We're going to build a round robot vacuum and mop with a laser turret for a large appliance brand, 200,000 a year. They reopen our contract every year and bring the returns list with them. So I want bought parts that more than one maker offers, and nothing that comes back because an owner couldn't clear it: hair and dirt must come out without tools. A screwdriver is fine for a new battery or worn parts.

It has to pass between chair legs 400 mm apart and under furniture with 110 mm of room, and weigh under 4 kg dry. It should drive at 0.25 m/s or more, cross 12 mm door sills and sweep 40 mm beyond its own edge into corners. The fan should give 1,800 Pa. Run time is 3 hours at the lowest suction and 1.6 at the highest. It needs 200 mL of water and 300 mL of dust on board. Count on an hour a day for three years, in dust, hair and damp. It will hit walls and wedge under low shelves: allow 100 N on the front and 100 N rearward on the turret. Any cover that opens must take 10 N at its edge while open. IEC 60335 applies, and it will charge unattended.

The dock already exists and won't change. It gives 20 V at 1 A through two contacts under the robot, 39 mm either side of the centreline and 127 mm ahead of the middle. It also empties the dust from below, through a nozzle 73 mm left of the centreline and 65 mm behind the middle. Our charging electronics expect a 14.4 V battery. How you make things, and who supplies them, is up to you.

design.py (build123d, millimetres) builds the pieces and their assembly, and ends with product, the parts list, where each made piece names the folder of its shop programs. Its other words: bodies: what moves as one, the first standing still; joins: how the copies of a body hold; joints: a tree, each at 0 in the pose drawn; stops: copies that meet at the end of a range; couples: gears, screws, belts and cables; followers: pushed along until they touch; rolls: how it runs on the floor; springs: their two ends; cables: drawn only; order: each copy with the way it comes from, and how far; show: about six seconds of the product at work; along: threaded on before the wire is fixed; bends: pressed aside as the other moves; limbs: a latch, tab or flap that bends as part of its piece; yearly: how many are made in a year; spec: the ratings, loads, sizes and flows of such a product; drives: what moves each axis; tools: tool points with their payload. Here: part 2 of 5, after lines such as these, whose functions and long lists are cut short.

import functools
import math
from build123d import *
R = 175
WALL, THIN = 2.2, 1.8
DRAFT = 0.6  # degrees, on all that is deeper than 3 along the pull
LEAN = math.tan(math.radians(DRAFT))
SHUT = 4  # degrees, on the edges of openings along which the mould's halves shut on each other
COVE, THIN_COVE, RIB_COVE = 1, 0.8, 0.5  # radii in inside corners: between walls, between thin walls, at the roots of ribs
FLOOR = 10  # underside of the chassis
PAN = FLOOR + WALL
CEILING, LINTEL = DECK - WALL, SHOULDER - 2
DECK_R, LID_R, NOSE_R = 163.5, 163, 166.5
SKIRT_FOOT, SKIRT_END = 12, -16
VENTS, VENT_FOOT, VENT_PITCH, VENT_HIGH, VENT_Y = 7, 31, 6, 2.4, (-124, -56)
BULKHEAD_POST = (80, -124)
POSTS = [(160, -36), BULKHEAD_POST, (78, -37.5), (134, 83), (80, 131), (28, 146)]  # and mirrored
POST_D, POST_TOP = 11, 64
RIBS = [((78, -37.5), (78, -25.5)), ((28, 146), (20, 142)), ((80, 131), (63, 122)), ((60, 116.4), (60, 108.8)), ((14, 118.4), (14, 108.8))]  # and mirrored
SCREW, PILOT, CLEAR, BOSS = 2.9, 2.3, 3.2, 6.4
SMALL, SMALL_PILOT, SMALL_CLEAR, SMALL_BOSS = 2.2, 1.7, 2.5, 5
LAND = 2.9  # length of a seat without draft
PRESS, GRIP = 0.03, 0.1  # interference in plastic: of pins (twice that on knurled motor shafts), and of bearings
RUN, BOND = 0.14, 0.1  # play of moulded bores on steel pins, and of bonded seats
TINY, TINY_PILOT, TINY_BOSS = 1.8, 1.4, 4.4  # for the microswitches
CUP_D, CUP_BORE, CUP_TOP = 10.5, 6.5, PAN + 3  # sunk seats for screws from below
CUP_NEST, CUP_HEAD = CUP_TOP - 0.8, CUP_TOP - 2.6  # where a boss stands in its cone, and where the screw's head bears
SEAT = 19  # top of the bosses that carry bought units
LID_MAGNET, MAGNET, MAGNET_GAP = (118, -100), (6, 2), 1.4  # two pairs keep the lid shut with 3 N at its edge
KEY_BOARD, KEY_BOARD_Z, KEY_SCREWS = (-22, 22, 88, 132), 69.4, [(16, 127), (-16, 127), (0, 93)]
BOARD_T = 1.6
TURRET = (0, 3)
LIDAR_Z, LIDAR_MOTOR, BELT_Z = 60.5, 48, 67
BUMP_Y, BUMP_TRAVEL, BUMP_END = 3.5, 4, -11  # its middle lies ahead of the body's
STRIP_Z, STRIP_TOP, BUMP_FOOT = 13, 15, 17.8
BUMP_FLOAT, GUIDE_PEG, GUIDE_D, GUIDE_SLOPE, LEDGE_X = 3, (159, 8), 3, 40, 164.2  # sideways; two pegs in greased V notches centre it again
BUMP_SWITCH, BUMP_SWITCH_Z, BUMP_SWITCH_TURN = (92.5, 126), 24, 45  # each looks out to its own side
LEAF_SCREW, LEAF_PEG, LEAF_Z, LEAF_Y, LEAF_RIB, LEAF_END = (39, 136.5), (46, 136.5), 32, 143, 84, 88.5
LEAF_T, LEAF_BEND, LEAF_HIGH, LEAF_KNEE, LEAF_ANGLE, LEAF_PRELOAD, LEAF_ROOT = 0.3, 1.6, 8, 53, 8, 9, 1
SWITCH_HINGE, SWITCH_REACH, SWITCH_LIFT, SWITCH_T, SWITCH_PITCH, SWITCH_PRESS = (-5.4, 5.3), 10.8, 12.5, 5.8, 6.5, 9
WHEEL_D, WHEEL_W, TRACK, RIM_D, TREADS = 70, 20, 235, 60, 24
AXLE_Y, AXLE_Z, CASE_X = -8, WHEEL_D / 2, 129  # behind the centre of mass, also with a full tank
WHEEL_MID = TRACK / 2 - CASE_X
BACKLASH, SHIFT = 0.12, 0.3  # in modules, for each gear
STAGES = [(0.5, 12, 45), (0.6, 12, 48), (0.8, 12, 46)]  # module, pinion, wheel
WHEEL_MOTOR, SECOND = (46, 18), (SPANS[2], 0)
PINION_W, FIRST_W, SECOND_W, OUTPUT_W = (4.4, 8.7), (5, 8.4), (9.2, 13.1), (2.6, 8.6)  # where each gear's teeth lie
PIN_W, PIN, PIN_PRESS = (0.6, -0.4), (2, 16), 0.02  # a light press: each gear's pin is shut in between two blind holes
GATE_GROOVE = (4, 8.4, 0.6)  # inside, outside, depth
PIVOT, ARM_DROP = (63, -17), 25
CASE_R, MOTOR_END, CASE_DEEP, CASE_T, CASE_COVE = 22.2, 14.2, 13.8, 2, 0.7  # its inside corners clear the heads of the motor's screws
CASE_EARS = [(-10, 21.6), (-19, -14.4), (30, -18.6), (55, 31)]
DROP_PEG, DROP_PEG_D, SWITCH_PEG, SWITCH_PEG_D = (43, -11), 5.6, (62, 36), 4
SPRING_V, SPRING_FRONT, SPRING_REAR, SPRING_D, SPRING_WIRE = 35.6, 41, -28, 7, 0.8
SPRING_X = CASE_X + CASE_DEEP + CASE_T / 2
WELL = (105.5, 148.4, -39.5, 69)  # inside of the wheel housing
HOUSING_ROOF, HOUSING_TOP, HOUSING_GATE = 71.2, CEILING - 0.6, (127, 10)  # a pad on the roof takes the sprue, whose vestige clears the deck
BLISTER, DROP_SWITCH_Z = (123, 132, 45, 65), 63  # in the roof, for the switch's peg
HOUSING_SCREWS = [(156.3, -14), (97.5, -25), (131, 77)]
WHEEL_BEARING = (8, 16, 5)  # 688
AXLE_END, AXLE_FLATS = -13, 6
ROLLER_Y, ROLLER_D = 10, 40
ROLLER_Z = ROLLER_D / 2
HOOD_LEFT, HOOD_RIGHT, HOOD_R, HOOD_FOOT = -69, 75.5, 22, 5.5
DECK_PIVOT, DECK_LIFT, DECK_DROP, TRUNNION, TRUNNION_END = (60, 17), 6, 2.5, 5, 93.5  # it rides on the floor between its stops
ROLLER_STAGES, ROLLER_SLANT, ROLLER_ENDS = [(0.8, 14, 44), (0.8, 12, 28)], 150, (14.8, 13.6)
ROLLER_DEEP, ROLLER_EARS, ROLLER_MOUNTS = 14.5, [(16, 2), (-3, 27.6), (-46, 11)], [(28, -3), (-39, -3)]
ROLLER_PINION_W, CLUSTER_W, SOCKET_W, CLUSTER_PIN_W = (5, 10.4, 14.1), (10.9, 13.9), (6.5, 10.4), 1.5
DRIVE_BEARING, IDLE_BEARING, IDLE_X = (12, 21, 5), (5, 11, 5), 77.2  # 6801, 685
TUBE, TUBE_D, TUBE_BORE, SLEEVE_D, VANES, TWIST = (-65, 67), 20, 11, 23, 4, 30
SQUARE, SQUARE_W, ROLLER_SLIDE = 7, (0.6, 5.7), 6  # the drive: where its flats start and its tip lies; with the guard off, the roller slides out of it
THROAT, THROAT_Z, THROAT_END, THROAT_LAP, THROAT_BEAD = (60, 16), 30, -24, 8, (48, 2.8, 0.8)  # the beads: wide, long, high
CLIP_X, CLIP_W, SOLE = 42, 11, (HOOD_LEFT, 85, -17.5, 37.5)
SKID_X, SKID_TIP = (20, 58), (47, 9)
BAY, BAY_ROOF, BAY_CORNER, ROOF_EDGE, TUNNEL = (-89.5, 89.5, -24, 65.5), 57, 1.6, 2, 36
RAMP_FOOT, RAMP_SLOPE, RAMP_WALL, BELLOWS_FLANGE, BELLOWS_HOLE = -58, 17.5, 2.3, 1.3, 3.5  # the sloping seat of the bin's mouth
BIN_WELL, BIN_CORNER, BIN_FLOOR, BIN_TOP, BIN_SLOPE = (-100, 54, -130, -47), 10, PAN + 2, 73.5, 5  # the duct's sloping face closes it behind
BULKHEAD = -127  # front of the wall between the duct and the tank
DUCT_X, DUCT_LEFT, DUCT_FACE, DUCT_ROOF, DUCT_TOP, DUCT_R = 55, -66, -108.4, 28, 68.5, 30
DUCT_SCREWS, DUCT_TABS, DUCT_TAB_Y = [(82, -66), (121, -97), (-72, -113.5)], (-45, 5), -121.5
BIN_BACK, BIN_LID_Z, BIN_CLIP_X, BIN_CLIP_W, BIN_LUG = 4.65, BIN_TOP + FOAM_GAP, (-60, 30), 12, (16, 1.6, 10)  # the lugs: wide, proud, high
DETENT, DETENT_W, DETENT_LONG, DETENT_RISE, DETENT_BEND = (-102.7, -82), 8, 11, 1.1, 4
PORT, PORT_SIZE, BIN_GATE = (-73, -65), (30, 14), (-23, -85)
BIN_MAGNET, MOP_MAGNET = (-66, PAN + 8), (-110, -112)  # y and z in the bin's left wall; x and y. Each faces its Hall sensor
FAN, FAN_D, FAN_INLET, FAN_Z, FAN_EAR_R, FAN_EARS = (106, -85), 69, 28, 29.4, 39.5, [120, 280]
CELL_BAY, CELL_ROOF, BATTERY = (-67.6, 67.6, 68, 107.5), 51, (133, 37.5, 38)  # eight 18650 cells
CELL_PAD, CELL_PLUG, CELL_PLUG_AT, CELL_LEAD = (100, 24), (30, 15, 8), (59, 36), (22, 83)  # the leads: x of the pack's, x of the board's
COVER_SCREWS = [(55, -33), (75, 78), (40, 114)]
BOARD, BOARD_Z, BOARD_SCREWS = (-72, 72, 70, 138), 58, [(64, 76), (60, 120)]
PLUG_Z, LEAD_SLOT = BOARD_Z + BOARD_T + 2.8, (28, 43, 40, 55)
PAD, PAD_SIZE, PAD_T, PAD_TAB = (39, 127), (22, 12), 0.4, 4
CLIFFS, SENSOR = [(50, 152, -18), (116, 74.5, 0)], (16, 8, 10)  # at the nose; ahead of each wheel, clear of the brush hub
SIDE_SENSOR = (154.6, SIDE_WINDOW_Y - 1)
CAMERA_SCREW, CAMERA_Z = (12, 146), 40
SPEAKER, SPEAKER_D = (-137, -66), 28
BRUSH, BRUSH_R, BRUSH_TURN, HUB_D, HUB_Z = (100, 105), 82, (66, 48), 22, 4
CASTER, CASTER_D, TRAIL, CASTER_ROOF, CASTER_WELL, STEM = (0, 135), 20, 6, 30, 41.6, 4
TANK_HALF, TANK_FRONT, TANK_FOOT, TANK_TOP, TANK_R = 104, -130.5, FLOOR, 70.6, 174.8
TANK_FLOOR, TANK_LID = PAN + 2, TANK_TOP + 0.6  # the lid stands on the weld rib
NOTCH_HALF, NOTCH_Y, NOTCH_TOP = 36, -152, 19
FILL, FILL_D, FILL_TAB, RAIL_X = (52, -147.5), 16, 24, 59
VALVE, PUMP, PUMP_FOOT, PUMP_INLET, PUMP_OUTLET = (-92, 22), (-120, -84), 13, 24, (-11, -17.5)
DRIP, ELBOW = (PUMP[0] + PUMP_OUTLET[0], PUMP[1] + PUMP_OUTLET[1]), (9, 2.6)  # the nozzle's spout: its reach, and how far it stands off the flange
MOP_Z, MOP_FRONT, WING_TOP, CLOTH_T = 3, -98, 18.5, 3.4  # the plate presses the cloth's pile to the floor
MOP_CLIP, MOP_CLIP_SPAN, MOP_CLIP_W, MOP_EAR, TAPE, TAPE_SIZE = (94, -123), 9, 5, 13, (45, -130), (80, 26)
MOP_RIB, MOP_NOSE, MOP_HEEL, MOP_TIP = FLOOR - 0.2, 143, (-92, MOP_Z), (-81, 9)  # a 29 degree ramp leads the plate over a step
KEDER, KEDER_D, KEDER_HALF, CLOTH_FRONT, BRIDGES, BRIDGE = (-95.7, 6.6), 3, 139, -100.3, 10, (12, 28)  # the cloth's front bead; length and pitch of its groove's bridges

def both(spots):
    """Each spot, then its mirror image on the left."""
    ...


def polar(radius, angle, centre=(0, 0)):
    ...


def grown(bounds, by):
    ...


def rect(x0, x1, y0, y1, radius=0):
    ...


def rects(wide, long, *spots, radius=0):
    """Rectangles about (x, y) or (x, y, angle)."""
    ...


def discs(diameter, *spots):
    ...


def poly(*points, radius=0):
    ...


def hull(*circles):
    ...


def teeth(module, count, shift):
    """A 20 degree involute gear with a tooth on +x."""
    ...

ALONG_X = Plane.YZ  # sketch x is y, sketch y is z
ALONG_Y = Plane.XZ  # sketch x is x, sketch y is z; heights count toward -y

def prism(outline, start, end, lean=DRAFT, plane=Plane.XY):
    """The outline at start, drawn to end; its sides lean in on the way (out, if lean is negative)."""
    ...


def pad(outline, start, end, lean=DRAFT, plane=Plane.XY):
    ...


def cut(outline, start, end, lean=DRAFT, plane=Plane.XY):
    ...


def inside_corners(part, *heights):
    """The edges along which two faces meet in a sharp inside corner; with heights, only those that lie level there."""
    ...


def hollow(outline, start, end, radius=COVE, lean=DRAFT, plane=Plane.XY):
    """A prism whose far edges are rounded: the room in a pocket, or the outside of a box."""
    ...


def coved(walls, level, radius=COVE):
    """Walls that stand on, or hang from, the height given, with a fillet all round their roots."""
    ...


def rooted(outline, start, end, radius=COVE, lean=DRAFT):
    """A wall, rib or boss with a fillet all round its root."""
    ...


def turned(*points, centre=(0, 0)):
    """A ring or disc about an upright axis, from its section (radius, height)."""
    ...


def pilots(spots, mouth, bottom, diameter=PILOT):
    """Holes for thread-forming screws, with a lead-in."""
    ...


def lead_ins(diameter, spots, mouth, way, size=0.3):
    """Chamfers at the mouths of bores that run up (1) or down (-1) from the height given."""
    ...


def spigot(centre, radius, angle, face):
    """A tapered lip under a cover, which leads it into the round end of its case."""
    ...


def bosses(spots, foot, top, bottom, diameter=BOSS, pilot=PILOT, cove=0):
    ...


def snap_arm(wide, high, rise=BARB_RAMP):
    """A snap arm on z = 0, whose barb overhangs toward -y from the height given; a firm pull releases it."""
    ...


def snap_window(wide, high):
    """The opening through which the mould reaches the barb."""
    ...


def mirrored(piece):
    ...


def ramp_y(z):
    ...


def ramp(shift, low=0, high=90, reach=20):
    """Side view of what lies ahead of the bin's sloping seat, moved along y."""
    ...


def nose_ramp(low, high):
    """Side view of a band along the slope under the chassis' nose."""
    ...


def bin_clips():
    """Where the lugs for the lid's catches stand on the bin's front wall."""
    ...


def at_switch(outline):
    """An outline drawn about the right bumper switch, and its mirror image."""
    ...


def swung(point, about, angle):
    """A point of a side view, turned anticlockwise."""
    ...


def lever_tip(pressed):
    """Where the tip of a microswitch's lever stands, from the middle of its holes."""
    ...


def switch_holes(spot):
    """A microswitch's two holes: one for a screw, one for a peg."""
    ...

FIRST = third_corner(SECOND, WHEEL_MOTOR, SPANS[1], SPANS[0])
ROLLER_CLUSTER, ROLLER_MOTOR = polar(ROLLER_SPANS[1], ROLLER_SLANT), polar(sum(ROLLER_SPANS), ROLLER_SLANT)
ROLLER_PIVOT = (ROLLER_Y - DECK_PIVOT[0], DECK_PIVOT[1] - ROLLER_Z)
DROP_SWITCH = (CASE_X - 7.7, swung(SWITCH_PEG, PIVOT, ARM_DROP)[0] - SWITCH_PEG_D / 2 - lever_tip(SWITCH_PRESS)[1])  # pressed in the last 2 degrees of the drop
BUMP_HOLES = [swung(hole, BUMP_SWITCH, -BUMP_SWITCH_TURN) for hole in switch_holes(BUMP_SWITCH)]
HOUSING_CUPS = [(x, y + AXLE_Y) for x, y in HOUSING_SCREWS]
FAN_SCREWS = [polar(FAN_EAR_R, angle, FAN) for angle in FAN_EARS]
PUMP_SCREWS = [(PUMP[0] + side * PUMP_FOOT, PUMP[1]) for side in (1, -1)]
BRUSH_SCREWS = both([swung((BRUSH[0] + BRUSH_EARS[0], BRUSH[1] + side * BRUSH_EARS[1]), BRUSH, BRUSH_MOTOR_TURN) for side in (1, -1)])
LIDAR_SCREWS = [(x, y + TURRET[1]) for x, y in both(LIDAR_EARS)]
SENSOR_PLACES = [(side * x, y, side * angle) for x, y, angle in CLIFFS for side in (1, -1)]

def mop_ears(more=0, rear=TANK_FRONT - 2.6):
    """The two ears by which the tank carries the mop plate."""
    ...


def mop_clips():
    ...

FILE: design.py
def keder_tunnels():
    """The groove for the cloth's bead has bridges above it and lips below it by turns."""
    (long, pitch), top = BRIDGE, KEDER[1] + KEDER_D / 2 + 0.2
    ends = prism(rects(long + 0.8, 10, *[((k - (BRIDGES - 1) / 2) * pitch, KEDER[0]) for k in range(BRIDGES)]), MOP_Z, top, SHUT)
    return ends & prism(rects(2 * R, KEDER_D + 0.7, (0, KEDER[0])), MOP_Z, top)


def make_mop_plate():
    top, high = MOP_Z + 2, PAN - MOP_Z - 2
    half = (discs(2 * R) & rect(-200, 200, -200, MOP_FRONT)) - rect(-NOTCH_HALF - 2, NOTCH_HALF + 2, -200, NOTCH_Y)
    rim, (long, pitch) = half - discs(2 * (R - 2)), BRIDGE
    heel, tip, back = MOP_HEEL[0], MOP_TIP[0], MOP_FRONT - 1.5
    nose = poly((back, MOP_Z), MOP_HEEL, MOP_TIP, (tip, MOP_RIB), (tip - 2.6, MOP_RIB), (heel, top + 0.2), (heel - 0.1, MOP_RIB), (back + 0.1, MOP_RIB))
    with BuildPart() as plate:
        pad(half, MOP_Z, top, 0)
        pad(rim, top, TANK_FOOT)
        for side in (1, -1):  # the wings close the skirt on each side of the tank
            pad(rim & rect(side * (TANK_HALF + 0.5), side * 200, -200, 0), top, WING_TOP)
        fillet(inside_corners(plate.part, top), COVE)
        # one gutter leads the water to the middle of another, whose holes grow toward its ends
        feed, spread = (DRIP[0] - 3, 3, DRIP[1] - 2, DRIP[1] + 2), (-104, 104, DRIP[1] - 7.4, DRIP[1] - 3.4)
        add(rooted(rect(*grown(feed, 1.4)) + rect(*grown(spread, 1.4)) - rect(*feed) - rect(*spread) - rect(-3, 3, spread[2], feed[3]), top, MOP_RIB, RIB_COVE))
        cut(discs(1, *both([(35, DRIP[1] - 5.4)])) + discs(1.5, *both([(100, DRIP[1] - 5.4)])), MOP_Z, top, 0)
        # the ramp, and behind it the groove into which the cloth's bead slides
        add(prism(nose, -R, R, 0, ALONG_X) & prism(rects(2 * MOP_NOSE, 2 * R), MOP_Z, FLOOR))
        fillet(inside_corners(plate.part, top + 0.2), RIB_COVE)
        add(keder_tunnels(), mode=Mode.SUBTRACT)
        cut(rects(pitch - long + 0.4, KEDER_D + 0.6, *[((k - BRIDGES / 2) * pitch, KEDER[0]) for k in range(BRIDGES + 1)]), top, FLOOR, -DRAFT)
        cut(rects(2 * R, KEDER_D - 1.4, (0, KEDER[0])), MOP_Z, top, 0)
        pad(rects(TAPE_SIZE[0] + 4, TAPE_SIZE[1] + 4, *both([TAPE])), top, top + 1, 0)
        cut(rects(TAPE_SIZE[0] + 1, TAPE_SIZE[1] + 1, *both([TAPE])), MOP_Z, MOP_Z + 1, 0)  # seats of the hook tape
        pad(rects(1.4, 28, *both([(60, -136)])) + rects(60, 1.4, (0, -135)), top, MOP_RIB)
        pad(rects(MOP_EAR, 1.4, *both([(MOP_CLIP[0], TANK_FRONT - 1)])), top, FLOOR)  # bear on the tank's ears
        pad(discs(MAGNET[0] + 2.6, MOP_MAGNET), top, top + 3, 0)
        cut(discs(MAGNET[0] + BOND, MOP_MAGNET), top + 3, top, 0)
        with Locations(*mop_clips()):
            add(snap_arm(MOP_CLIP_W, high))
            add(prism(snap_window(MOP_CLIP_W, high), -2, 0, 0), mode=Mode.SUBTRACT)
    return plate.part


def make_mop_cloth():
    with BuildPart() as cloth:  # microfibre, bought by the roll with its loop backing
        with BuildSketch() as outline:
            Circle(R + 2)
            add(rect(-200, 200, -200, CLOTH_FRONT), mode=Mode.INTERSECT)
            fillet(outline.vertices(), 4)
        extrude(amount=CLOTH_T)
    return cloth.part


def make_mop_bead():
    y, z = KEDER
    with BuildPart() as keder:  # its flag is folded round the cloth's front edge and sewn flat
        pad(discs(KEDER_D, KEDER) + poly((y + 0.6, z), (y - 0.6, z), (y - 0.6, MOP_Z), (CLOTH_FRONT, MOP_Z), (CLOTH_FRONT, 0), (y + 0.6, MOP_Z - 0.1)), -KEDER_HALF, KEDER_HALF, 0, ALONG_X)
    return keder.part


def make_hook_tape():
    with BuildPart() as tape:
        pad(rects(*TAPE_SIZE), CLOTH_T, MOP_Z + 1, 0)
    return tape.part


# ---- Chassis
def ledge_pockets():
    """Room under the three ledges for the tongues of the bumper's strip."""
    pockets = rect(-10.4 - BUMP_FLOAT, 10.4 + BUMP_FLOAT, NOSE_R - 2 * BUMP_TRAVEL - 0.3, R)
    pockets += [rect(side * (156.6 - BUMP_FLOAT), side * R, GUIDE_PEG[1] - 11.5 - BUMP_TRAVEL, GUIDE_PEG[1] + 7.5) for side in (1, -1)]
    return prism(pockets, STRIP_TOP + 0.25, FLOOR, -SHUT)


def guide_notch(side):
    """A V in which the bumper's peg rests, and along which it gives way to a push on the flank."""
    r, slope = GUIDE_D / 2, math.radians(GUIDE_SLOPE)
    apex, rear, inner, outer = r / math.cos(slope), -BUMP_TRAVEL - r - 0.3, -BUMP_FLOAT - r, 8
    corners = [(0, apex), (inner, apex + inner * math.tan(slope)), (inner, rear), (outer, rear), (outer, apex - outer * math.tan(slope))]
    with BuildSketch() as notch:
        add(poly(*[(side * (GUIDE_PEG[0] + x), GUIDE_PEG[1] + y) for x, y in corners]))
        fillet(notch.vertices().filter_by_position(Axis.X, -LEDGE_X, LEDGE_X), r)
    return notch.sketch


def ear_slots():
    """The way out for the tank's ears and the mop plate's clips."""
    return prism(mop_ears(0.3, -R), PAN + 3, FLOOR, -SHUT)


def mouth(more=0):
    """The way from the roller to the bin, seen along y."""
    return rects(THROAT[0] + 2 * more, THROAT[1] + 2 * more, (0, THROAT_Z), radius=2 + more)


def tab_slots():
    return [(x + way * (PAD_SIZE[0] / 2 + 0.3), y) for x, y in both([PAD]) for way in (1, -1)]


def bay_walls():
    """The outside of the bays for the roller deck, its tunnel and the battery, and the well for the bin."""
    with BuildPart() as walls:
        pad(rect(*grown(BAY, WALL), BAY_CORNER + WALL), PAN, BAY_ROOF + 2)
        add(prism(rect(-TUNNEL - WALL, TUNNEL + WALL, -70, 0), PAN, BAY_ROOF + 2) & prism(ramp(0), -50, 50, 0, ALONG_X))
        fillet(inside_corners(walls.part), COVE)
        fillet([edge for edge in walls.edges().group_by(Axis.Z)[-1] if edge.center().Y > ramp_y(BAY_ROOF + 3)], ROOF_EDGE)
        add(hollow(rect(*grown(CELL_BAY, WALL)[:2], 0, CELL_BAY[3] + WALL, BAY_CORNER + WALL), PAN, CELL_ROOF + 2, ROOF_EDGE))
        fillet(inside_corners(walls.part), COVE)
        add(prism(rect(*grown(BIN_WELL, 2.6), BIN_CORNER + 2.6), PAN, CEILING - 0.2) - prism(rect(*BIN_WELL, BIN_CORNER), PAN, CEILING, -DRAFT))
        fillet([edge for edge in inside_corners(walls.part) if edge.bounding_box().min.Z < PAN + 1], COVE)
    return coved(walls.part, PAN)


def bay_room():
    """The inside of the roller deck's bay and its tunnel."""
    with BuildPart() as room:
        pad(rect(*BAY, BAY_CORNER), FLOOR, BAY_ROOF)
        add(prism(rect(-TUNNEL, TUNNEL, -70, 0), FLOOR, BAY_ROOF) & prism(ramp(RAMP_WALL), -50, 50, 0, ALONG_X))
        fillet(inside_corners(room.part), COVE + WALL)
        along_ramp = [edge for edge in room.edges() if edge.center().Z > PAN and edge.center().Y < ramp_y(BAY_ROOF)]
        fillet(room.edges().group_by(Axis.Z)[-1] + along_ramp, COVE)
    return room.part


def bulkhead():
    """The front wall of the tank's bay, with the two posts that stand in it."""
    end, thick = TANK_HALF + 3.2, 2.6
    half = [(end, BULKHEAD), (end, BULKHEAD - 7), (end - thick, BULKHEAD - 7), (end - thick, BULKHEAD - thick)]
    with BuildPart() as wall:
        pad(poly(*half, *[(-x, y) for x, y in half[::-1]], radius=1.2), PAN, LINTEL - 0.2)
        pad(discs(POST_D, *both([BULKHEAD_POST])), PAN, POST_TOP + 1)
        fillet([edge for edge in inside_corners(wall.part) if edge.length > 2 * POST_D], 1.2)
    return coved(wall.part, PAN)


def make_chassis():
    nose, (x0, x1, y0, _) = discs(2 * NOSE_R), WELL
    with BuildSketch() as floor:
        add(discs(2 * (R - WALL - 0.3)) & rect(-R, R, -R, SKIRT_END))
        add(discs(2 * NOSE_R))
        add(rect(-TANK_HALF - 1.5, TANK_HALF + 1.5, -R, -130) - discs(2 * (R - 3.5)), mode=Mode.SUBTRACT)
        add(rect(-NOTCH_HALF, NOTCH_HALF, -R, NOTCH_Y), mode=Mode.SUBTRACT)
    with BuildPart() as chassis:
        pad(floor.sketch, FLOOR, PAN, 0)
        add(prism(nose_ramp(0, WALL), -R, R, 0, ALONG_X) & prism(nose, FLOOR, BUMP_FOOT, 0))
        add(bay_walls())
        # the fan duct closes the bin's well on the right and behind; notches for the bin's catches and detent
        cut(rect(TUNNEL + 8, 80, -R, FAN[1] + DUCT_R + 0.3) + rect(-R, 80, -R, DUCT_FACE + 4), PAN, CEILING, -DRAFT)
        cut(rects(BIN_LUG[0] + 2, 11, *bin_clips()) + rects(11, DETENT_W + 6, DETENT), CEILING, BAY_ROOF + 2)
        pad(rects(4, 2, *[(BIN_WELL[0] - 3.6, BIN_MAGNET[0] + way * (SENSOR[1] / 2 + 1 + BOND)) for way in (1, -1)]), PAN, PAN + SENSOR[0])  # the bin's sensor stands between them
        add(bulkhead() & prism(floor.sketch, PAN, LINTEL, 0))
        pad(rects(2, 27, *both([(RAIL_X, TANK_FRONT - 15.5)])), PAN, TANK_FLOOR - 0.3, 0)
        cut(discs(6, VALVE), -BULKHEAD - 1, -BULKHEAD + 4, 0, ALONG_Y)
        add(ear_slots(), mode=Mode.SUBTRACT)
        # bays that open downward: roller deck with its tunnel, battery, caster
        add(coved(hollow(discs(CASTER_WELL + 4, CASTER), PAN, CASTER_ROOF + WALL, ROOF_EDGE), PAN))
        pad(rects(9, 9.4, *both([(BAY[1] + 2.5, DECK_PIVOT[0] - 0.5)])), PAN, DECK_PIVOT[1] + 4.6)
        pad(rect(-12.6 - BUMP_FLOAT, 12.6 + BUMP_FLOAT, NOSE_R - 2 * BUMP_TRAVEL - 2.5, R) & nose, PAN, BUMP_FOOT - 0.2)
        for side in (1, -1):
            add(rooted(rect(side * (154.4 - BUMP_FLOAT), side * LEDGE_X, GUIDE_PEG[1] - 13.7 - BUMP_TRAVEL, GUIDE_PEG[1] + 9.7), PAN, BUMP_FOOT - 0.2, RIB_COVE))
            buffer = GUIDE_PEG[1] - 11 - BUMP_TRAVEL
            pad(rect(side * (154.6 - BUMP_FLOAT), side * (LEDGE_X - 0.2), buffer - 2.5, buffer), BUMP_FOOT - 0.2, BUMP_FOOT + 2.4, 0)  # the bumper's tongues end their travel here
        pad(rect(-12.6, 12.6, NOSE_R - 2 * BUMP_TRAVEL - 2.5, NOSE_R - 2 * BUMP_TRAVEL), BUMP_FOOT - 0.2, BUMP_FOOT + 2.4, 0)
        add(rooted(Sketch() + [hull((both([a])[k], 0.9), (both([b])[k], 0.9)) for a, b in RIBS for k in (0, 1)], PAN, PAN + 14, RIB_COVE))  # ribs
        cut(nose_ramp(-6, 0), -R, R, 0, ALONG_X)
        add(bay_room(), mode=Mode.SUBTRACT)
        add(prism(mouth(BELLOWS_HOLE), 40, 60, 0, ALONG_Y), mode=Mode.SUBTRACT)
        add(hollow(rect(*CELL_BAY, BAY_CORNER), FLOOR, CELL_ROOF), mode=Mode.SUBTRACT)
        cut(rects(7, 8, (CELL_LEAD[0], BAY[3])), FLOOR, 36)  # the pack's lead drops out with it
        add(hollow(discs(CASTER_WELL, CASTER), FLOOR, CASTER_ROOF), mode=Mode.SUBTRACT)
        add(rooted(discs(STEM + 4.4, CASTER), CASTER_ROOF + WALL, CASTER_ROOF + 8))
        cut(discs(STEM + RUN, CASTER), CASTER_ROOF, CASTER_ROOF + 8, 0)
        add(ledge_pockets(), mode=Mode.SUBTRACT)
        cut(guide_notch(1) + guide_notch(-1), STRIP_TOP, BUMP_FOOT, 0)
        for side in (1, -1):
            seat = discs(TRUNNION + 0.2, DECK_PIVOT) + poly((DECK_PIVOT[0] - 2.7, FLOOR), (DECK_PIVOT[0] + 2.7, FLOOR), (DECK_PIVOT[0] + 2.6, DECK_PIVOT[1]), (DECK_PIVOT[0] - 2.6, DECK_PIVOT[1]))
            add(prism(seat, 0, side * R, 0, ALONG_X) & prism(rect(side * 80, side * (TRUNNION_END + 0.8), 0, 100), FLOOR, 25), mode=Mode.SUBTRACT)
            cut(poly(*[(side * x, y + AXLE_Y) for x, y in [(x0, y0), (x1, y0), (x1, 62), (CASE_X - 0.7, 62), (CASE_X - 0.7, 38), (x0, 38)]], radius=2), FLOOR, PAN, 0)
        # upstands behind the skirt and the bumper
        add(rooted((discs(2 * R - 9) - discs(2 * R - 13.4)) & rect(-R, R, -98, SKIRT_END - 2), PAN, VENT_FOOT - 3, THIN_COVE))
        pad((discs(2 * NOSE_R - 5) - discs(2 * NOSE_R - 10)) & [rect(side * 110, side * R, 76, R) for side in (1, -1)], PAN, 48)
        # hollow posts and sunk seats for the screws from below
        add(rooted(discs(POST_D, *both([post for post in POSTS if post != BULKHEAD_POST])), PAN, POST_TOP + 1))
        cut(discs(CUP_BORE + 1, *both(POSTS)), FLOOR, POST_TOP - 2)
        cut(discs(BOSS + 0.2, *both(POSTS)), POST_TOP, POST_TOP + 1, -30)  # funnels, with 0.5 of play for the top shell's bosses
        cut(discs(CLEAR + 0.6, *both(POSTS)), POST_TOP - 2, POST_TOP, 0)
        cups = both(HOUSING_CUPS) + DUCT_SCREWS
        pad(discs(CUP_D, *cups), PAN, CUP_TOP, 0)
        cut(discs(BOSS, *cups), CUP_NEST, CUP_TOP, -30)  # cones that locate the wheel housings and the duct
        cut(discs(CUP_BORE, *cups), FLOOR, CUP_HEAD, 0)
        cut(discs(CLEAR, *cups), FLOOR, CUP_TOP, 0)
        # bosses
        bosses(BRUSH_SCREWS + PUMP_SCREWS, PAN, SEAT, FLOOR + 1, cove=THIN_COVE)
        bosses(FAN_SCREWS, PAN, FAN_Z, PAN, cove=THIN_COVE)
        add(rooted(discs(BOSS, *both(COVER_SCREWS)), PAN, SEAT, THIN_COVE))
        pilots(both(COVER_SCREWS), FLOOR, SEAT)
        add(rooted(discs(BOSS, *LIDAR_SCREWS), BAY_ROOF, LIDAR_Z - 8, THIN_COVE))
        bosses(LIDAR_SCREWS, BAY_ROOF + 2, LIDAR_Z, LIDAR_Z - 8)
        cut(discs(25.6, (0, TURRET[1] + LIDAR_MOTOR)) + rect(*LEAD_SLOT, 3) + rects(9, 14, (CELL_LEAD[1], 55.5), radius=3), BAY_ROOF, BAY_ROOF + 2, 0)
        add(rooted(discs(9.6, *both(BOARD_SCREWS[1:])), PAN, CELL_ROOF + 2))
        add(hollow(discs(6, *both(BOARD_SCREWS[1:])), FLOOR, CELL_ROOF, THIN_COVE), mode=Mode.SUBTRACT)
        bosses(both(BOARD_SCREWS), CELL_ROOF + 2, BOARD_Z, CELL_ROOF + 1.4, SMALL_BOSS, SMALL_PILOT, RIB_COVE)
        bosses(both([CAMERA_SCREW]), CASTER_ROOF + WALL, CAMERA_Z, CASTER_ROOF + 1.2, cove=THIN_COVE)
        bosses(both([LEAF_SCREW]), PAN, LEAF_Z, PAN, cove=THIN_COVE)
        add(rooted(discs(4, *both([LEAF_PEG])), PAN, LEAF_Z, THIN_COVE))
        pad(discs(2, *both([LEAF_PEG])), LEAF_Z, LEAF_Z + 2, 0)
        (screw, peg), (tip, pressed) = BUMP_HOLES, lever_tip(SWITCH_PRESS)
        add(rooted(discs(TINY_BOSS, *both([screw, peg])), PAN, BUMP_SWITCH_Z, THIN_COVE))
        add(rooted(at_switch(rect(tip - 3, tip - 0.7, 1, pressed - 0.15)), PAN, BUMP_SWITCH_Z - 0.5, RIB_COVE))  # stops the striker before it crushes the switch
        pad(discs(1.9, *both([peg])), BUMP_SWITCH_Z, BUMP_SWITCH_Z + 3, 0)
        pilots(both([screw]), BUMP_SWITCH_Z, BUMP_SWITCH_Z - 5.5, TINY_PILOT)
        # pockets for sensors, seat of the loudspeaker, openings
        wide, long = SENSOR[:2]
        pockets = [*SENSOR_PLACES, (*MOP_MAGNET, 90)]
        pad(rects(wide + 2.8, long + 2.8, *pockets, radius=1.4) - rects(wide + 2 * BOND, long + 2 * BOND, *pockets), PAN, PAN + 3, 0)
        cut(rects(wide - 2.4, long - 2.4, *SENSOR_PLACES, radius=1), FLOOR, PAN, 0)
        pad(rects(1.3, 12, *both([(SIDE_SENSOR[0] + 4.15 + BOND, SIDE_SENSOR[1])])), PAN, PAN + 3, 0)
        pad(rects(6, 2, *both([(SIDE_SENSOR[0], SIDE_SENSOR[1] + way * (7 + BOND)) for way in (1, -1)])), PAN, 40)
        add(rooted(discs(SPEAKER_D + 3, SPEAKER), PAN, PAN + 2.8, RIB_COVE, 0))
        cut(discs(SPEAKER_D + 0.2, SPEAKER), PAN + 1, PAN + 2.8, 0)
        cut(discs(SPEAKER_D - 4, SPEAKER), PAN, PAN + 1, 0)
        cut(discs(3, SPEAKER, *[polar(4.5 + 4.5 * (k % 2), 30 * k, SPEAKER) for k in range(12)]), FLOOR, PAN, 0)
        pad(discs(3.1, DRIP), PAN, SEAT)
        cut(discs(1.4, DRIP), FLOOR, SEAT, 0)
        cut(discs(14, *both([BRUSH])), FLOOR, PAN, 0)
        cut(rects(PORT_SIZE[0] + 10, PORT_SIZE[1] + 12, PORT, radius=3), FLOOR, PAN, 0)  # to the emptying station
        cut(rects(1.4, PAD_TAB + 0.4, *tab_slots()), FLOOR, PAN, 0)
        cut(discs(9, BIN_GATE), PAN, PAN - 0.8, 45)  # clears the vestige of the bin's gate
    return chassis.part


def make_bottom_cover():
    half = TRUNNION_END + 3.5
    with BuildPart() as cover:
        side = [(TUNNEL + 6, -62), (TUNNEL + 28, -39), (TUNNEL + 35, -27), (half, -27), (half, 68), (81, 72), (81, 86), (CELL_BAY[1] + 4, 92), (CELL_BAY[1] + 4, 112), (48, 119), (32, 119), (24, 111)]
        pad(poly(*side, *[(-x, y) for x, y in side[::-1]], radius=3), FLOOR - 2, FLOOR, 0)
        chamfer(cover.edges().group_by(Axis.Z)[0], 1.2)
        cut(rect(-88.5, IDLE_X + IDLE_BEARING[2] + ROLLER_SLIDE + 0.5, SOLE[2] - 1.8, SOLE[3] + 2, 2), FLOOR - 2, FLOOR, 0)
        cut(rects(4, 2 * (SKID_TIP[0] + 1.5 - SOLE[3]), *both([(x, SOLE[3]) for x in SKID_X]), radius=1), FLOOR - 2, FLOOR, 0)
        pad(rects(3.6, 4.6, *both([(TRUNNION_END - 1.8, DECK_PIVOT[0])])), FLOOR, DECK_PIVOT[1] - TRUNNION / 2 - 0.05)  # carry the deck's trunnions
        with Locations(*both(COVER_SCREWS)):
            add(turned((0, FLOOR - 2), (3, FLOOR - 2), (CLEAR / 2, FLOOR - 0.6), (CLEAR / 2, FLOOR), (0, FLOOR)), mode=Mode.SUBTRACT)
    return cover.part


def make_battery_pad():
    with BuildPart() as foam:
        pad(rects(*CELL_PAD, radius=3), 0, 4, 0)
    return foam.part


def make_charging_pad(folded=True):
    half, lap = PAD_SIZE[0] / 2, 2.4
    with BuildPart() as contact:
        pad(rects(PAD_SIZE[0] - 2.4, PAD_SIZE[1], radius=1.5), -PAD_T, 0, 0)
        for side in (1, -1):
            bend = PAD_T
            turn = lambda z, low: (discs(2 * (bend + PAD_T), (side * (half - bend - 0.1), z)) - discs(2 * bend, (side * (half - bend - 0.1), z))) & rect(side * (half - bend - 0.1), side * (half + 1), z, z - 1 if low else z + 1)
            inner = half - 0.1
            tab = rect(side * (half - 2), side * (inner - bend), -PAD_T, 0) + turn(bend, True)
            if folded:
                tab += [rect(side * inner, side * (inner + PAD_T), bend, WALL - bend), turn(WALL - bend, False), rect(side * (inner - bend - lap), side * (inner - bend), WALL, WALL + PAD_T)]
            else:
                tab += rect(side * inner, side * (inner + PAD_T), bend, WALL - bend + math.pi / 2 * (bend + PAD_T / 2) + lap)
            pad(tab, -PAD_TAB / 2, PAD_TAB / 2, 0, ALONG_Y)
    return contact.part


def make_right_leaf():
    x0, face = LEAF_SCREW[0] - 4, LEAF_Y + LEAF_T
    rise, top = LEAF_Z + LEAF_T + LEAF_BEND, LEAF_Z + 3 + LEAF_HIGH
    knee = (LEAF_KNEE, face + 2 * LEAF_BEND)  # centre of the bend that sets the blade forward
    end = (LEAF_END - LEAF_KNEE) / math.cos(math.radians(LEAF_ANGLE))
    with BuildPart() as leaf:
        pad(rect(x0, LEAF_PEG[0] + 3, LEAF_SCREW[1] - 4, LEAF_Y - LEAF_BEND), LEAF_Z, LEAF_Z + LEAF_T, 0)
        cut(discs(CLEAR, LEAF_SCREW) + discs(2.1, LEAF_PEG), LEAF_Z, LEAF_Z + LEAF_T, 0)
        centre = (LEAF_Y - LEAF_BEND, rise)
        heel = (discs(2 * (LEAF_BEND + LEAF_T), centre) - discs(2 * LEAF_BEND, centre)) & rect(centre[0], face + 1, LEAF_Z - 1, rise)
        pad(heel + rect(LEAF_Y, face, rise, top - LEAF_HIGH), x0, LEAF_PEG[0] + 3, 0, ALONG_X)
        with BuildSketch() as blade:
            with BuildLine():
                inner, outer = [CenterArc(knee, r, 270, LEAF_ANGLE) for r in (2 * LEAF_BEND, 2 * LEAF_BEND + LEAF_T)]
                tips = [polar(end, LEAF_ANGLE, tuple(arc @ 1)[:2]) for arc in (inner, outer)]
                Polyline(inner @ 1, *tips, outer @ 1)
                Polyline(inner @ 0, (x0, face), (x0, LEAF_Y), outer @ 0)
            make_face()
        pad(blade.sketch, top - LEAF_HIGH, top, 0)
        fillet(inside_corners(leaf.part, top - LEAF_HIGH), LEAF_ROOT)  # where the blade leaves its heel
    return leaf.part


def make_left_leaf():
    return mirrored(make_right_leaf())


def make_main_board():
    x0, x1, y0, y1 = BOARD
    with BuildPart() as board:
        pad(rect(x0, x1, y0, y1, 3), 0, BOARD_T, 0)
        cut(discs(SMALL_CLEAR, *both(BOARD_SCREWS)), 0, BOARD_T, 0)
    return board.part


def make_key_board():
    with BuildPart() as board:
        pad(rect(*KEY_BOARD, 3), 0, BOARD_T, 0)
        cut(discs(SMALL_CLEAR, *KEY_SCREWS), 0, BOARD_T, 0)
    return board.part


# ---- Wheel module
def case_outline(inset=0):
    return hull(((0, 0), CASE_R - inset), (SECOND, 18 - inset), (FIRST, 14.8 - inset), (WHEEL_MOTOR, MOTOR_END - inset))


def gate_groove(spot):
    """The ring in which the gate's vestige on the end of a cluster gear runs free; the gear bears on the land inside it."""
    return discs(GATE_GROOVE[1], spot) - discs(GATE_GROOVE[0], spot)


def wheel_motor_screws():
    across = math.degrees(math.atan2(WHEEL_MOTOR[1] - FIRST[1], WHEEL_MOTOR[0] - FIRST[0])) + 90
    return [polar(8.5, across + turn, WHEEL_MOTOR) for turn in (0, 180)], across

@functools.cache
def make_right_gear_case():
    _, outside, wide = WHEEL_BEARING
    with BuildPart() as case:
        pad(hull((FIRST, 9), (DROP_PEG, 4.4), (PIVOT, 3.6), (WHEEL_MOTOR, 9)) + hull((SWITCH_PEG, SWITCH_PEG_D / 2 + 0.2), (WHEEL_MOTOR, 10)), 0, CASE_T, 0)
        pad(case_outline(), 0, CASE_DEEP)
        pad(discs(SMALL_BOSS, *CASE_EARS), 0, CASE_DEEP)
        add(rooted(hull((PIVOT, 1), (polar(14, -45, FIRST), 1)), CASE_T, CASE_DEEP - 3, CASE_COVE))  # stiffens the pivot
        add(hollow(case_outline(2), CASE_DEEP, CASE_T, CASE_COVE), mode=Mode.SUBTRACT)
        pilots(CASE_EARS, CASE_DEEP, 0, SMALL_PILOT)
        pad(discs(8.8, PIVOT), 0, WELL[1] - CASE_X - 0.3, 0.8)
        pad(discs(8.8, PIVOT), 0, WELL[0] - CASE_X + 0.3, 0.8)
        cut(discs(4 + RUN, PIVOT), -LAND, LAND, 0)
        for way in (1, -1):
            cut(discs(4 + RUN, PIVOT), LAND * way, 24 * way, -0.8)
        pad(discs(DROP_PEG_D, DROP_PEG), 0, -8)  # lands on the chassis when the wheel drops
        cut(discs(2.4, DROP_PEG), -8, 0, 0)
        add(rooted(discs(outside + 4), 0, CASE_T - wide - 1.4, CASE_COVE))
        fillet(inside_corners(case.part), CASE_COVE)
        pad(discs(SWITCH_PEG_D, SWITCH_PEG), 0, -5)  # reaches the drop switch just before the wheel has dropped
        cut(discs(outside - GRIP), CASE_T, CASE_T - wide, 0)
        cut(discs(outside - 3), 0, -wide, 0)
        pad(discs(4.6, FIRST), CASE_T, FIRST_W[0] - 0.2, 0)
        pad(discs(5, SECOND), 0, -1.8, 0)
        cut(discs(PIN[0] - PIN_PRESS, FIRST), PIN_W[0], FIRST_W[0], 0)
        cut(discs(PIN[0] - PIN_PRESS, SECOND), PIN_W[1], CASE_T, 0)
        lead_ins(outside - GRIP, [(0, 0)], CASE_T, -1, 0.5)
        lead_ins(PIN[0] - PIN_PRESS, [FIRST], FIRST_W[0] - 0.2, -1)
        lead_ins(PIN[0] - PIN_PRESS, [SECOND], CASE_T, -1)
        cut(gate_groove(SECOND), CASE_T, CASE_T - GATE_GROOVE[2], 0)
        cut(discs(6.5, WHEEL_MOTOR) + discs(CLEAR, *wheel_motor_screws()[0]), 0, CASE_T, 0)
    return case.part


def make_left_gear_case():
    return mirrored(make_right_gear_case())


@functools.cache
def make_right_gear_cover():
    top = CASE_DEEP + CASE_T
    with BuildPart() as cover:
        lug = rect(SPRING_FRONT, SPRING_FRONT + 10, 25, SPRING_V + 3.4, 2.5)
        pad(case_outline(0.15) + discs(SMALL_BOSS, *CASE_EARS) + lug, CASE_DEEP, top, 0)
        pad(discs(5, FIRST, SECOND), top, top + 2.2, 0)
        pad(discs(WHEEL_BEARING[0] + 3.6), CASE_DEEP, CASE_DEEP - 2.8, 0)
        for spot, w in zip((FIRST, SECOND), PIN_W):
            cut(discs(PIN[0] + PRESS, spot), CASE_DEEP, w + PIN[1] + 0.2, 0)
        cut(discs(WHEEL_BEARING[0]), CASE_DEEP - 3, top, 0)
        lead_ins(WHEEL_BEARING[0], [(0, 0)], CASE_DEEP - 2.8, 1, 0.5)
        lead_ins(PIN[0] + PRESS, [FIRST, SECOND], CASE_DEEP, 1, 0.4)
        spigot((0, 0), CASE_R - 2, 180, CASE_DEEP)
        spigot(WHEEL_MOTOR, MOTOR_END - 2, 60, CASE_DEEP)
        cut(discs(SMALL_CLEAR, *CASE_EARS) + discs(2.4, (SPRING_FRONT + 3.2, SPRING_V)), CASE_DEEP, top, 0)
    return cover.part


def make_left_gear_cover():
    return mirrored(make_right_gear_cover())


def pinion(stage):
    return teeth(stage[0], stage[1], SHIFT)


def wheel_gear(stage):
    return teeth(stage[0], stage[2], -SHIFT)


def make_wheel_pinion():
    with BuildPart() as gear:
        pad(pinion(STAGES[0]) - discs(2 - 2 * PRESS), *PINION_W, 0)  # pressed on until it is flush with the shaft's end
        lead_ins(2 - 2 * PRESS, [(0, 0)], PINION_W[0], 1)
    return gear.part


def make_first_cluster():
    with BuildPart() as gear:
        pad(wheel_gear(STAGES[0]), *FIRST_W, 0)
        cut(discs(18) - discs(9), FIRST_W[0], FIRST_W[1] - 2, 0)
        pad(pinion(STAGES[1]), FIRST_W[1], CASE_DEEP - 0.2, 0)
        cut(discs(PIN[0] + RUN), 0, CASE_DEEP, 0)
        lead_ins(PIN[0] + RUN, [(0, 0)], FIRST_W[0], 1)
    return gear.part


def make_second_cluster():
    with BuildPart() as gear:
        pad(wheel_gear(STAGES[1]), *SECOND_W, 0)
        cut(discs(23) - discs(5), SECOND_W[1], SECOND_W[0] + 2, 0)
        pad(discs(5), SECOND_W[1], CASE_DEEP - 0.2, 0)
        pad(pinion(STAGES[2]), CASE_T + 0.2, SECOND_W[0], 0)
        cut(discs(PIN[0] + RUN), 0, CASE_DEEP, 0)
        lead_ins(PIN[0] + RUN, [(0, 0)], CASE_T + 0.2, 1)
    return gear.part


def axle_flats(more=0):
    return discs(WHEEL_BEARING[0] - 0.1 + 2 * more) & rects(AXLE_FLATS + 2 * more, 10)


def make_output_gear():
    bore, low = WHEEL_BEARING[0], CASE_T - WHEEL_BEARING[2]
    with BuildPart() as gear:
        pad(wheel_gear(STAGES[2]), *OUTPUT_W, 0)
        cut(discs(30.6) - discs(10.4), OUTPUT_W[0], OUTPUT_W[0] + THIN, 0)
        cut(discs(30.6) - discs(bore), OUTPUT_W[1], OUTPUT_W[1] - THIN, 0)
        pad(discs(10.4), CASE_T, OUTPUT_W[0], 0)
        pad(discs(bore + GRIP), CASE_T, low + 0.5, 0)
        pad(discs(bore + GRIP), low + 0.5, low, 10)  # lead-in
        pad(axle_flats(), low, AXLE_END, 0.8)
        pad(discs(bore + 1.4), OUTPUT_W[1] - THIN, CASE_DEEP - 3, 2)
        pad(discs(bore - 0.2), CASE_DEEP - 3, CASE_DEEP + CASE_T, 0)
        cut(discs(4.4), CASE_DEEP + CASE_T, low + 1)
        pilots([(0, 0)], AXLE_END, low + 1)
    return gear.part


def rim_seat():
    """The crowned seat of the tyre."""
    return turned((0, WHEEL_MID - WHEEL_W / 2), (RIM_D / 2 - 0.3, WHEEL_MID - WHEEL_W / 2), (RIM_D / 2, WHEEL_MID), (RIM_D / 2 - 0.3, WHEEL_MID + WHEEL_W / 2), (0, WHEEL_MID + WHEEL_W / 2))


def make_wheel_hub():
    low = CASE_T - WHEEL_BEARING[2]
    with BuildPart() as hub:
        add(rim_seat())
        for way in (1, -1):
            cut(discs(RIM_D - 4.4), WHEEL_MID + way * WHEEL_W / 2, WHEEL_MID + way)
        pad(discs(24.2), WHEEL_MID, -1)  # laps over the bearing's boss and keeps hair out
        cut(discs(21.2), -1, WHEEL_MID + 1)
        pad(discs(10.8), WHEEL_MID, low - 0.05)
        pad(discs(10.8), WHEEL_MID, AXLE_END - 2)
        fillet(inside_corners(hub.part), COVE)
        with PolarLocations(0, 6):  # ribs, on the side away from the gear case
            add(rooted(rects(RIM_D / 2 - 5.5, 1.5, (RIM_D / 4 + 0.75, 0)), WHEEL_MID - 1, WHEEL_MID - 7, RIB_COVE))
        cut(axle_flats(0.04), low, AXLE_END, 0.8)
        cut(axle_flats(0.03), low - 0.65, low, -30)  # lead-in
        cut(discs(CLEAR), AXLE_END - 2, AXLE_END, 0)
    return hub.part


def make_tyre():
    r, step = WHEEL_D / 2, 360 / TREADS
    with BuildPart() as tyre:
        for way in (1, -1):
            with BuildSketch() as row:
                Circle(r)
                with PolarLocations(r, TREADS, step / 4 * way):
                    Rectangle(4, 2.6, mode=Mode.SUBTRACT)
            pad(row.sketch, WHEEL_MID, WHEEL_MID + way * WHEEL_W / 2)
        add(rim_seat(), mode=Mode.SUBTRACT)
    return tyre.part


@functools.cache
def make_right_wheel_housing():
    x0, x1, y0, y1 = WELL
    outside, roof = rect(*grown(WELL, WALL), 4.2), HOUSING_ROOF + 2
    pivot = (PIVOT[0], AXLE_Z + PIVOT[1])
    behind = swung((WHEEL_MOTOR[0], AXLE_Z + WHEEL_MOTOR[1]), pivot, ARM_DROP)[0] - 13.5
    with BuildPart() as housing:
        pad(outside, CUP_TOP, roof)
        fillet(housing.edges().group_by(Axis.Z)[-1], 2.4)
        pad(outside, PAN, CUP_TOP, 0)
        for x, y in HOUSING_SCREWS:
            near = (min(max(x, x0), x1), min(max(y, y0), y1))
            pad(hull(((x, y), 0.9), (near, 0.9)), CUP_TOP, CUP_TOP + 9)
        pad(discs(BOSS, *HOUSING_SCREWS), CUP_TOP, CUP_TOP + 9)
        pad(discs(BOSS, *HOUSING_SCREWS), CUP_TOP, CUP_NEST, 10)  # nest in the chassis' cones
        pilots(HOUSING_SCREWS, CUP_NEST, CUP_TOP + 9)
        add(hollow(rect(*WELL, 2), PAN, HOUSING_ROOF, THIN_COVE), mode=Mode.SUBTRACT)
        pad(rect(*grown(BLISTER, THIN), 3), roof, HOUSING_TOP, 0)
        cut(rect(*BLISTER, 1.2), HOUSING_ROOF, HOUSING_TOP - 1.5, 0)
        cut(rect(x0 - 5, x0 + 2, behind, WHEEL_MOTOR[0] + 13), PAN, HOUSING_ROOF - 1)  # the motor swings here
        cut(rect(SPRING_X - 4.1, SPRING_X + 3.8, SPRING_REAR, SPRING_FRONT + 12), HOUSING_ROOF - THIN_COVE, roof, 0)
        cut(discs(2.4, (SPRING_X, SPRING_REAR - 3.2)), HOUSING_ROOF, roof, 0)
        add(rooted(rects(8, 2, (CASE_X + 5, CASE_EARS[0][0])), HOUSING_ROOF, AXLE_Z + CASE_EARS[0][1] + SMALL_BOSS / 2, THIN_COVE))  # carries the robot's weight
        (screw, peg), seat = switch_holes(DROP_SWITCH), DROP_SWITCH_Z + SWITCH_T
        pad(discs(TINY_BOSS, screw, peg), HOUSING_ROOF, seat, 0)
        pad(discs(1.9, peg), seat, seat - 3, 0)
        pad(discs(TINY_BOSS, screw, HOUSING_GATE), roof, HOUSING_TOP, 0)
        pilots([screw], seat, HOUSING_TOP, TINY_PILOT)
        cut(discs(4 - PRESS, pivot), x0 - 4, x1 + 4, 0, ALONG_X)
    return housing.part


def make_left_wheel_housing():
    return mirrored(make_right_wheel_housing())


def make_wheel_spring():
    with BuildPart() as spring:
        pad(discs(SPRING_D) - discs(SPRING_D - 2 * SPRING_WIRE), 0, SPRING_FRONT - SPRING_REAR, 0)
    return spring.part


# ---- Roller module
def arch(radius, outside):
    """Side view of the hood."""
    waist = DECK_PIVOT[1]
    rows = [(radius - (waist - HOOD_FOOT - 3) * LEAN, HOOD_FOOT), (radius + 3 * LEAN, waist)] if outside else [(radius + ROLLER_Z * LEAN, 0)]
    right = [(ROLLER_Y + half, z) for half, z in rows] + [(ROLLER_Y + radius, ROLLER_Z)]
    with BuildSketch() as outline:
        with BuildLine():
            Polyline(*[(2 * ROLLER_Y - y, z) for y, z in right[::-1]], *right)
            CenterArc((ROLLER_Y, ROLLER_Z), radius, 0, 180)
        make_face()
    return outline.sketch


def waisted(outline, low, high):
    """Drafted both ways from the deck's parting."""
    return prism(outline, DECK_PIVOT[1], high) + prism(outline, DECK_PIVOT[1], low)


def bearing_block():
    """The end of the deck that holds the idle bearing."""
    outline = rect(HOOD_RIGHT, SOLE[1] + 0.6, ROLLER_Y - 7.7, ROLLER_Y + 7.7)
    return prism(outline, DECK_PIVOT[1], ROLLER_Z + 7.6, SHUT) + prism(outline, DECK_PIVOT[1], HOOD_FOOT)


def make_roller_deck():
    y, z = DECK_PIVOT
    mounts = [(ROLLER_Y - u, ROLLER_Z + v) for u, v in ROLLER_MOUNTS]
    lift = math.radians(DECK_LIFT)
    stop = z + (BAY_ROOF - z - (y - ROLLER_Y + 1.2) * math.sin(lift)) / math.cos(lift)
    arm, seat, rear = BAY[1] - 0.4, IDLE_BEARING[1] + 0.1, SOLE[2] - 4.5
    drop = math.radians(DECK_DROP)
    rest = z - (z - FLOOR - (y - rear) * math.sin(drop)) / math.cos(drop)
    with BuildPart() as deck:
        add(prism(arch(HOOD_R + 2, True), HOOD_LEFT, HOOD_RIGHT + 5, 0, ALONG_X) & waisted(rect(-100, HOOD_RIGHT + 2, -40, 60), 0, 50))
        pad(mouth(1.6), -THROAT_END - 0.6, -ROLLER_Y, -DRAFT, ALONG_Y)
        pad(rects(16, 2, (CLIP_X + 14, ROLLER_Y)), ROLLER_Z + HOOD_R, stop)  # meets the bay's roof
        fillet(inside_corners(deck.part), THIN_COVE)
        pad(mouth(1.6), -THROAT_END - 0.6, -THROAT_END, 40, ALONG_Y)  # leads the bellows' cuff on
        wide, long, high = THROAT_BEAD
        for way in (1, -1):  # the cuff closes ahead of these beads
            wall, ahead = THROAT_Z + way * (THROAT[1] / 2 + 1.5), THROAT_END + long
            pad(poly((THROAT_END + 0.6, wall), (ahead - 0.6, wall + way * (high + 0.1)), (ahead, wall + way * (high + 0.1)), (ahead, wall)), -wide / 2, wide / 2, 0, ALONG_X)
        add(bearing_block())
        fillet([edge for edge in inside_corners(deck.part) if edge.center().X > HOOD_RIGHT], THIN_COVE)
        # arm to the right trunnion; the gear cover is the left arm
        web = poly((HOOD_RIGHT - 14, 30), (HOOD_RIGHT, ROLLER_Y + 6), (arm, ROLLER_Y + 6), (arm, y), (arm - 8, y))
        pad(web, z - 2, z, 0)
        add(rooted(rect(arm - 2.2, arm, ROLLER_Y + 6, y), z, z + 6, THIN_COVE) & prism(web, z, z + 6))
        pad(discs(TRUNNION, DECK_PIVOT), arm - 5, TRUNNION_END, 0, ALONG_X)
        cut(discs(2, DECK_PIVOT), arm - 3, TRUNNION_END, 0, ALONG_X)
        for spot in mounts:
            near = ROLLER_Y + math.copysign(HOOD_R + 1, spot[0] - ROLLER_Y)
            pad(rect(HOOD_LEFT, HOOD_LEFT + 9, near, spot[0]), z - 2, z, 0)
            pad(discs(BOSS, spot), HOOD_LEFT, HOOD_LEFT + 2.8, 0, ALONG_X)
            pad(discs(BOSS, spot), HOOD_LEFT + 2.8, HOOD_LEFT + 9, 0, ALONG_X)
            cut(discs(PILOT, spot), HOOD_LEFT, HOOD_LEFT + 8, 0, ALONG_X)
        for side in (1, -1):
            pad(rects(CLIP_W + 2, 2 * HOOD_R + 7, (side * CLIP_X, ROLLER_Y)), z - 2, z, 0)  # ledges for the guard's clips
            x = side * (CLIP_X + 14)
            pad(rect(x - 3, x + 3, rear, ROLLER_Y), z - 2, z, 0)
            pad(rect(x - 3, x + 3, rear, rear + 2.2), z - 2, rest, 0)  # lands on the bottom cover when the robot is lifted
        add(prism(arch(HOOD_R, False), HOOD_LEFT - 1, HOOD_RIGHT + 5, 0, ALONG_X) & prism(rect(-100, HOOD_RIGHT + 0.2, -40, 60), 0, 50), mode=Mode.SUBTRACT)
        fillet([edge for edge in inside_corners(deck.part) if abs(edge.center().X - HOOD_RIGHT) < 0.5], THIN_COVE)
        cut(mouth(), -THROAT_END, -ROLLER_Y, plane=ALONG_Y)
        for wide, x0, x1 in ((seat, IDLE_X - 0.2, SOLE[1] + 2), (8.4, HOOD_RIGHT - 2, IDLE_X + 1)):  # open below and to the right
            slot = discs(wide, (ROLLER_Y, ROLLER_Z)) + poly((ROLLER_Y - wide / 2 - 0.2, 1), (ROLLER_Y + wide / 2 + 0.2, 1), (ROLLER_Y + wide / 2, ROLLER_Z), (ROLLER_Y - wide / 2, ROLLER_Z))
            add(prism(slot, 70, 90, 0, ALONG_X) & prism(rect(x0 - 0.1, x1 + 0.1, -10, 30), 1, 30), mode=Mode.SUBTRACT)
        arm_roots = [edge for edge in inside_corners(deck.part, z - 2, z) if abs(edge.center().X) > CLIP_X + CLIP_W and 10 < edge.center().Y - ROLLER_Y < HOOD_R + 3]
        fillet(arm_roots, THIN_COVE)
    return deck.part


def guard_clips():
    return [Location((side * CLIP_X, ROLLER_Y + way * (HOOD_R + 3.55), HOOD_FOOT), 90 - 90 * way) for side in (1, -1) for way in (1, -1)]


def skid(wide, spots, heel, tip, top):
    """Ribs whose soles slope up from (y, z) at the heel to the tip, so that they ride on to a step."""
    flank = poly((heel[0] - 2, heel[1]), heel, tip, (tip[0], tip[1] + 1.5), (heel[0] - 2, top))
    return prism(rects(wide, 200, *spots), heel[1], top) & prism(flank, -R, R, 0, ALONG_X)


def make_roller_guard():
    low, high = HOOD_FOOT - 2, DECK_PIVOT[1] - HOOD_FOOT
    with BuildPart() as guard:
        pad(rect(*SOLE), low, HOOD_FOOT, 0)
        chamfer(guard.edges().group_by(Axis.Z)[0].sort_by(Axis.Y)[-1], 1.2)
        cut(rect(HOOD_LEFT + 3, HOOD_RIGHT - 3, ROLLER_Y - 14.6, ROLLER_Y + 14.6, 2), low, HOOD_FOOT, 0)
        finger = IDLE_X + IDLE_BEARING[2] + 1.2
        pad(rect(IDLE_X + 0.6, finger, ROLLER_Y - 1.2, ROLLER_Y + 1.2), HOOD_FOOT, ROLLER_Z - IDLE_BEARING[1] / 2)  # carries the idle bearing
        pad(rects(2, 9, (finger, ROLLER_Y)), HOOD_FOOT, ROLLER_Z - 3.8)  # bears on its outer ring and keeps the roller in its drive
        add(skid(2.2, both([(x, 0) for x in SKID_X]), (SOLE[3] - 0.9, low), SKID_TIP, SKID_TIP[1] + 1.5))
        with Locations(*guard_clips()):
            add(snap_arm(CLIP_W, high))
            add(prism(snap_window(CLIP_W, high), -2, 0, 0), mode=Mode.SUBTRACT)
    return guard.part


def scraper_section():
    y, z = ROLLER_Y - 15.5, HOOD_FOOT - 2
    return [(y - 6, z), (y - 6, z - 1.1), (y - 2.6, z - 1.1), (y - 0.4, 0), (y + 0.8, 0.4), (y - 1, z)]


def make_scraper():
    with BuildPart() as lip:
        pad(poly(*scraper_section()), *TUBE, 0, ALONG_X)
    return lip.part


def roller_case_outline(inset=0):
    return hull(((0, 0), ROLLER_ENDS[0] - inset), (ROLLER_CLUSTER, 21.2 - inset), (ROLLER_MOTOR, ROLLER_ENDS[1] - inset), (ROLLER_CLUSTER, 21.2 - inset))


def roller_motor_screws():
    return [polar(8, ROLLER_SLANT + turn, ROLLER_MOTOR) for turn in (90, 270)]


def make_roller_gear_case():
    _, outside, wide = DRIVE_BEARING
    with BuildPart() as case:
        end = discs(2 * HOOD_R + 4) + rect(-HOOD_R - 2, HOOD_R + 2, HOOD_FOOT - ROLLER_Z, 0)  # closes the hood
        end &= rect(-40, 40, HOOD_FOOT - ROLLER_Z, 40)
        end += hull((ROLLER_MOUNTS[0], 3.6), ((15, 0), 6)) + hull((ROLLER_MOUNTS[1], 3.6), ((-24, 6), 12))
        pad(end, 0, CASE_T, 0)
        pad(roller_case_outline(), 0, ROLLER_DEEP)
        add(rooted(roller_case_outline(CASE_T * LEAN), CASE_T, 2 * CASE_T, CASE_COVE) & prism(end, CASE_T, ROLLER_DEEP, 0))
        pad(discs(SMALL_BOSS, *ROLLER_EARS), 0, ROLLER_DEEP)
        add(hollow(roller_case_outline(2), ROLLER_DEEP, CASE_T, CASE_COVE), mode=Mode.SUBTRACT)
        pilots(ROLLER_EARS, ROLLER_DEEP, CASE_T, SMALL_PILOT)
        add(rooted(discs(outside + 5), CASE_T, wide + 1, CASE_COVE))
        pad(hull((ROLLER_CLUSTER, 3), (polar(outside / 2 + 1.5, ROLLER_SLANT), 2.6)), CASE_T, wide + 1)
        cut(discs(outside - GRIP), wide + 1, 1, 0)
        cut(discs(outside - 4), 0, 1, 0)
        cut(discs(PIN[0] - PIN_PRESS, ROLLER_CLUSTER), CLUSTER_PIN_W, wide + 1, 0)
        lead_ins(outside - GRIP, [(0, 0)], wide + 1, -1, 0.5)
        lead_ins(PIN[0] - PIN_PRESS, [ROLLER_CLUSTER], wide + 1, -1)
        cut(gate_groove(ROLLER_CLUSTER), wide + 1, wide + 1 - GATE_GROOVE[2], 0)
        cut(discs(10.1, ROLLER_MOTOR) + discs(2.8, *roller_motor_screws()) + discs(CLEAR, *ROLLER_MOUNTS), 0, CASE_T, 0)
    return case.part


def make_roller_gear_cover():
    top = ROLLER_DEEP + THIN
    with BuildPart() as cover:
        pad(roller_case_outline(0.15) + discs(SMALL_BOSS, *ROLLER_EARS) + hull((ROLLER_PIVOT, 4.5), (ROLLER_MOTOR, 11)), ROLLER_DEEP, top, 0)
        pad(discs(5, ROLLER_CLUSTER), top, top + 2.4, 0)
        pad(discs(3, polar(-5, ROLLER_SLANT)), ROLLER_DEEP, SOCKET_W[1] + 0.3)  # keeps the socket gear and its bearing in
        pad(discs(TRUNNION + 2.6, ROLLER_PIVOT), top, HOOD_LEFT + BAY[1] - 0.4)
        pad(discs(TRUNNION, ROLLER_PIVOT), top, HOOD_LEFT + TRUNNION_END, 0)
        cut(discs(2, ROLLER_PIVOT), ROLLER_DEEP, HOOD_LEFT + TRUNNION_END, 0)
        cut(discs(PIN[0] + PRESS, ROLLER_CLUSTER), ROLLER_DEEP, CLUSTER_PIN_W + PIN[1] + 0.2, 0)
        lead_ins(PIN[0] + PRESS, [ROLLER_CLUSTER], ROLLER_DEEP, 1, 0.4)
        spigot((0, 0), ROLLER_ENDS[0] - 2, ROLLER_SLANT + 180, ROLLER_DEEP)
        spigot(ROLLER_MOTOR, ROLLER_ENDS[1] - 2, ROLLER_SLANT, ROLLER_DEEP)
        cut(discs(SMALL_CLEAR, *ROLLER_EARS), ROLLER_DEEP, top, 0)
    return cover.part


def make_roller_pinion():
    with BuildPart() as gear:
        pad(pinion(ROLLER_STAGES[0]), *ROLLER_PINION_W[1:], 0)
        pad(discs(6.6), ROLLER_PINION_W[1], ROLLER_PINION_W[0])
        cut(discs(2.3 - 2 * PRESS), 0, ROLLER_DEEP, 0)  # pressed on until it is flush with the shaft's end
        lead_ins(2.3 - 2 * PRESS, [(0, 0)], ROLLER_PINION_W[0], 1)
    return gear.part


def make_roller_cluster():
    with BuildPart() as gear:
        pad(wheel_gear(ROLLER_STAGES[0]), *CLUSTER_W, 0)
        cut(discs(29) - discs(5), CLUSTER_W[1], CLUSTER_W[0] + THIN, 0)
        pad(discs(5), CLUSTER_W[1], ROLLER_DEEP - 0.2, 0)
        pad(pinion(ROLLER_STAGES[1]), SOCKET_W[0] - 0.3, CLUSTER_W[0], 0)
        cut(discs(PIN[0] + RUN), 0, ROLLER_DEEP, 0)
        lead_ins(PIN[0] + RUN, [(0, 0)], SOCKET_W[0] - 0.3, 1)
    return gear.part


def make_socket_gear():
    bore, _, wide = DRIVE_BEARING
    with BuildPart() as gear:
        pad(wheel_gear(ROLLER_STAGES[1]), *SOCKET_W, 0)
        cut(discs(16.6) - discs(bore), SOCKET_W[1], SOCKET_W[1] - THIN, 0)
        pad(discs(bore + 2.6), wide + 1, SOCKET_W[0], 0)
        pad(discs(bore + GRIP), 1, wide + 1, 0)
        pad(discs(bore + GRIP), 1, 0, 15)  # leads into the bearing
        cut(rects(SQUARE + 0.2, SQUARE + 0.2, radius=0.8), SQUARE_W[0], SOCKET_W[1])
        cut(rects(SQUARE + 0.2, SQUARE + 0.2, radius=0.8), SQUARE_W[0], 0, -30)
    return gear.part
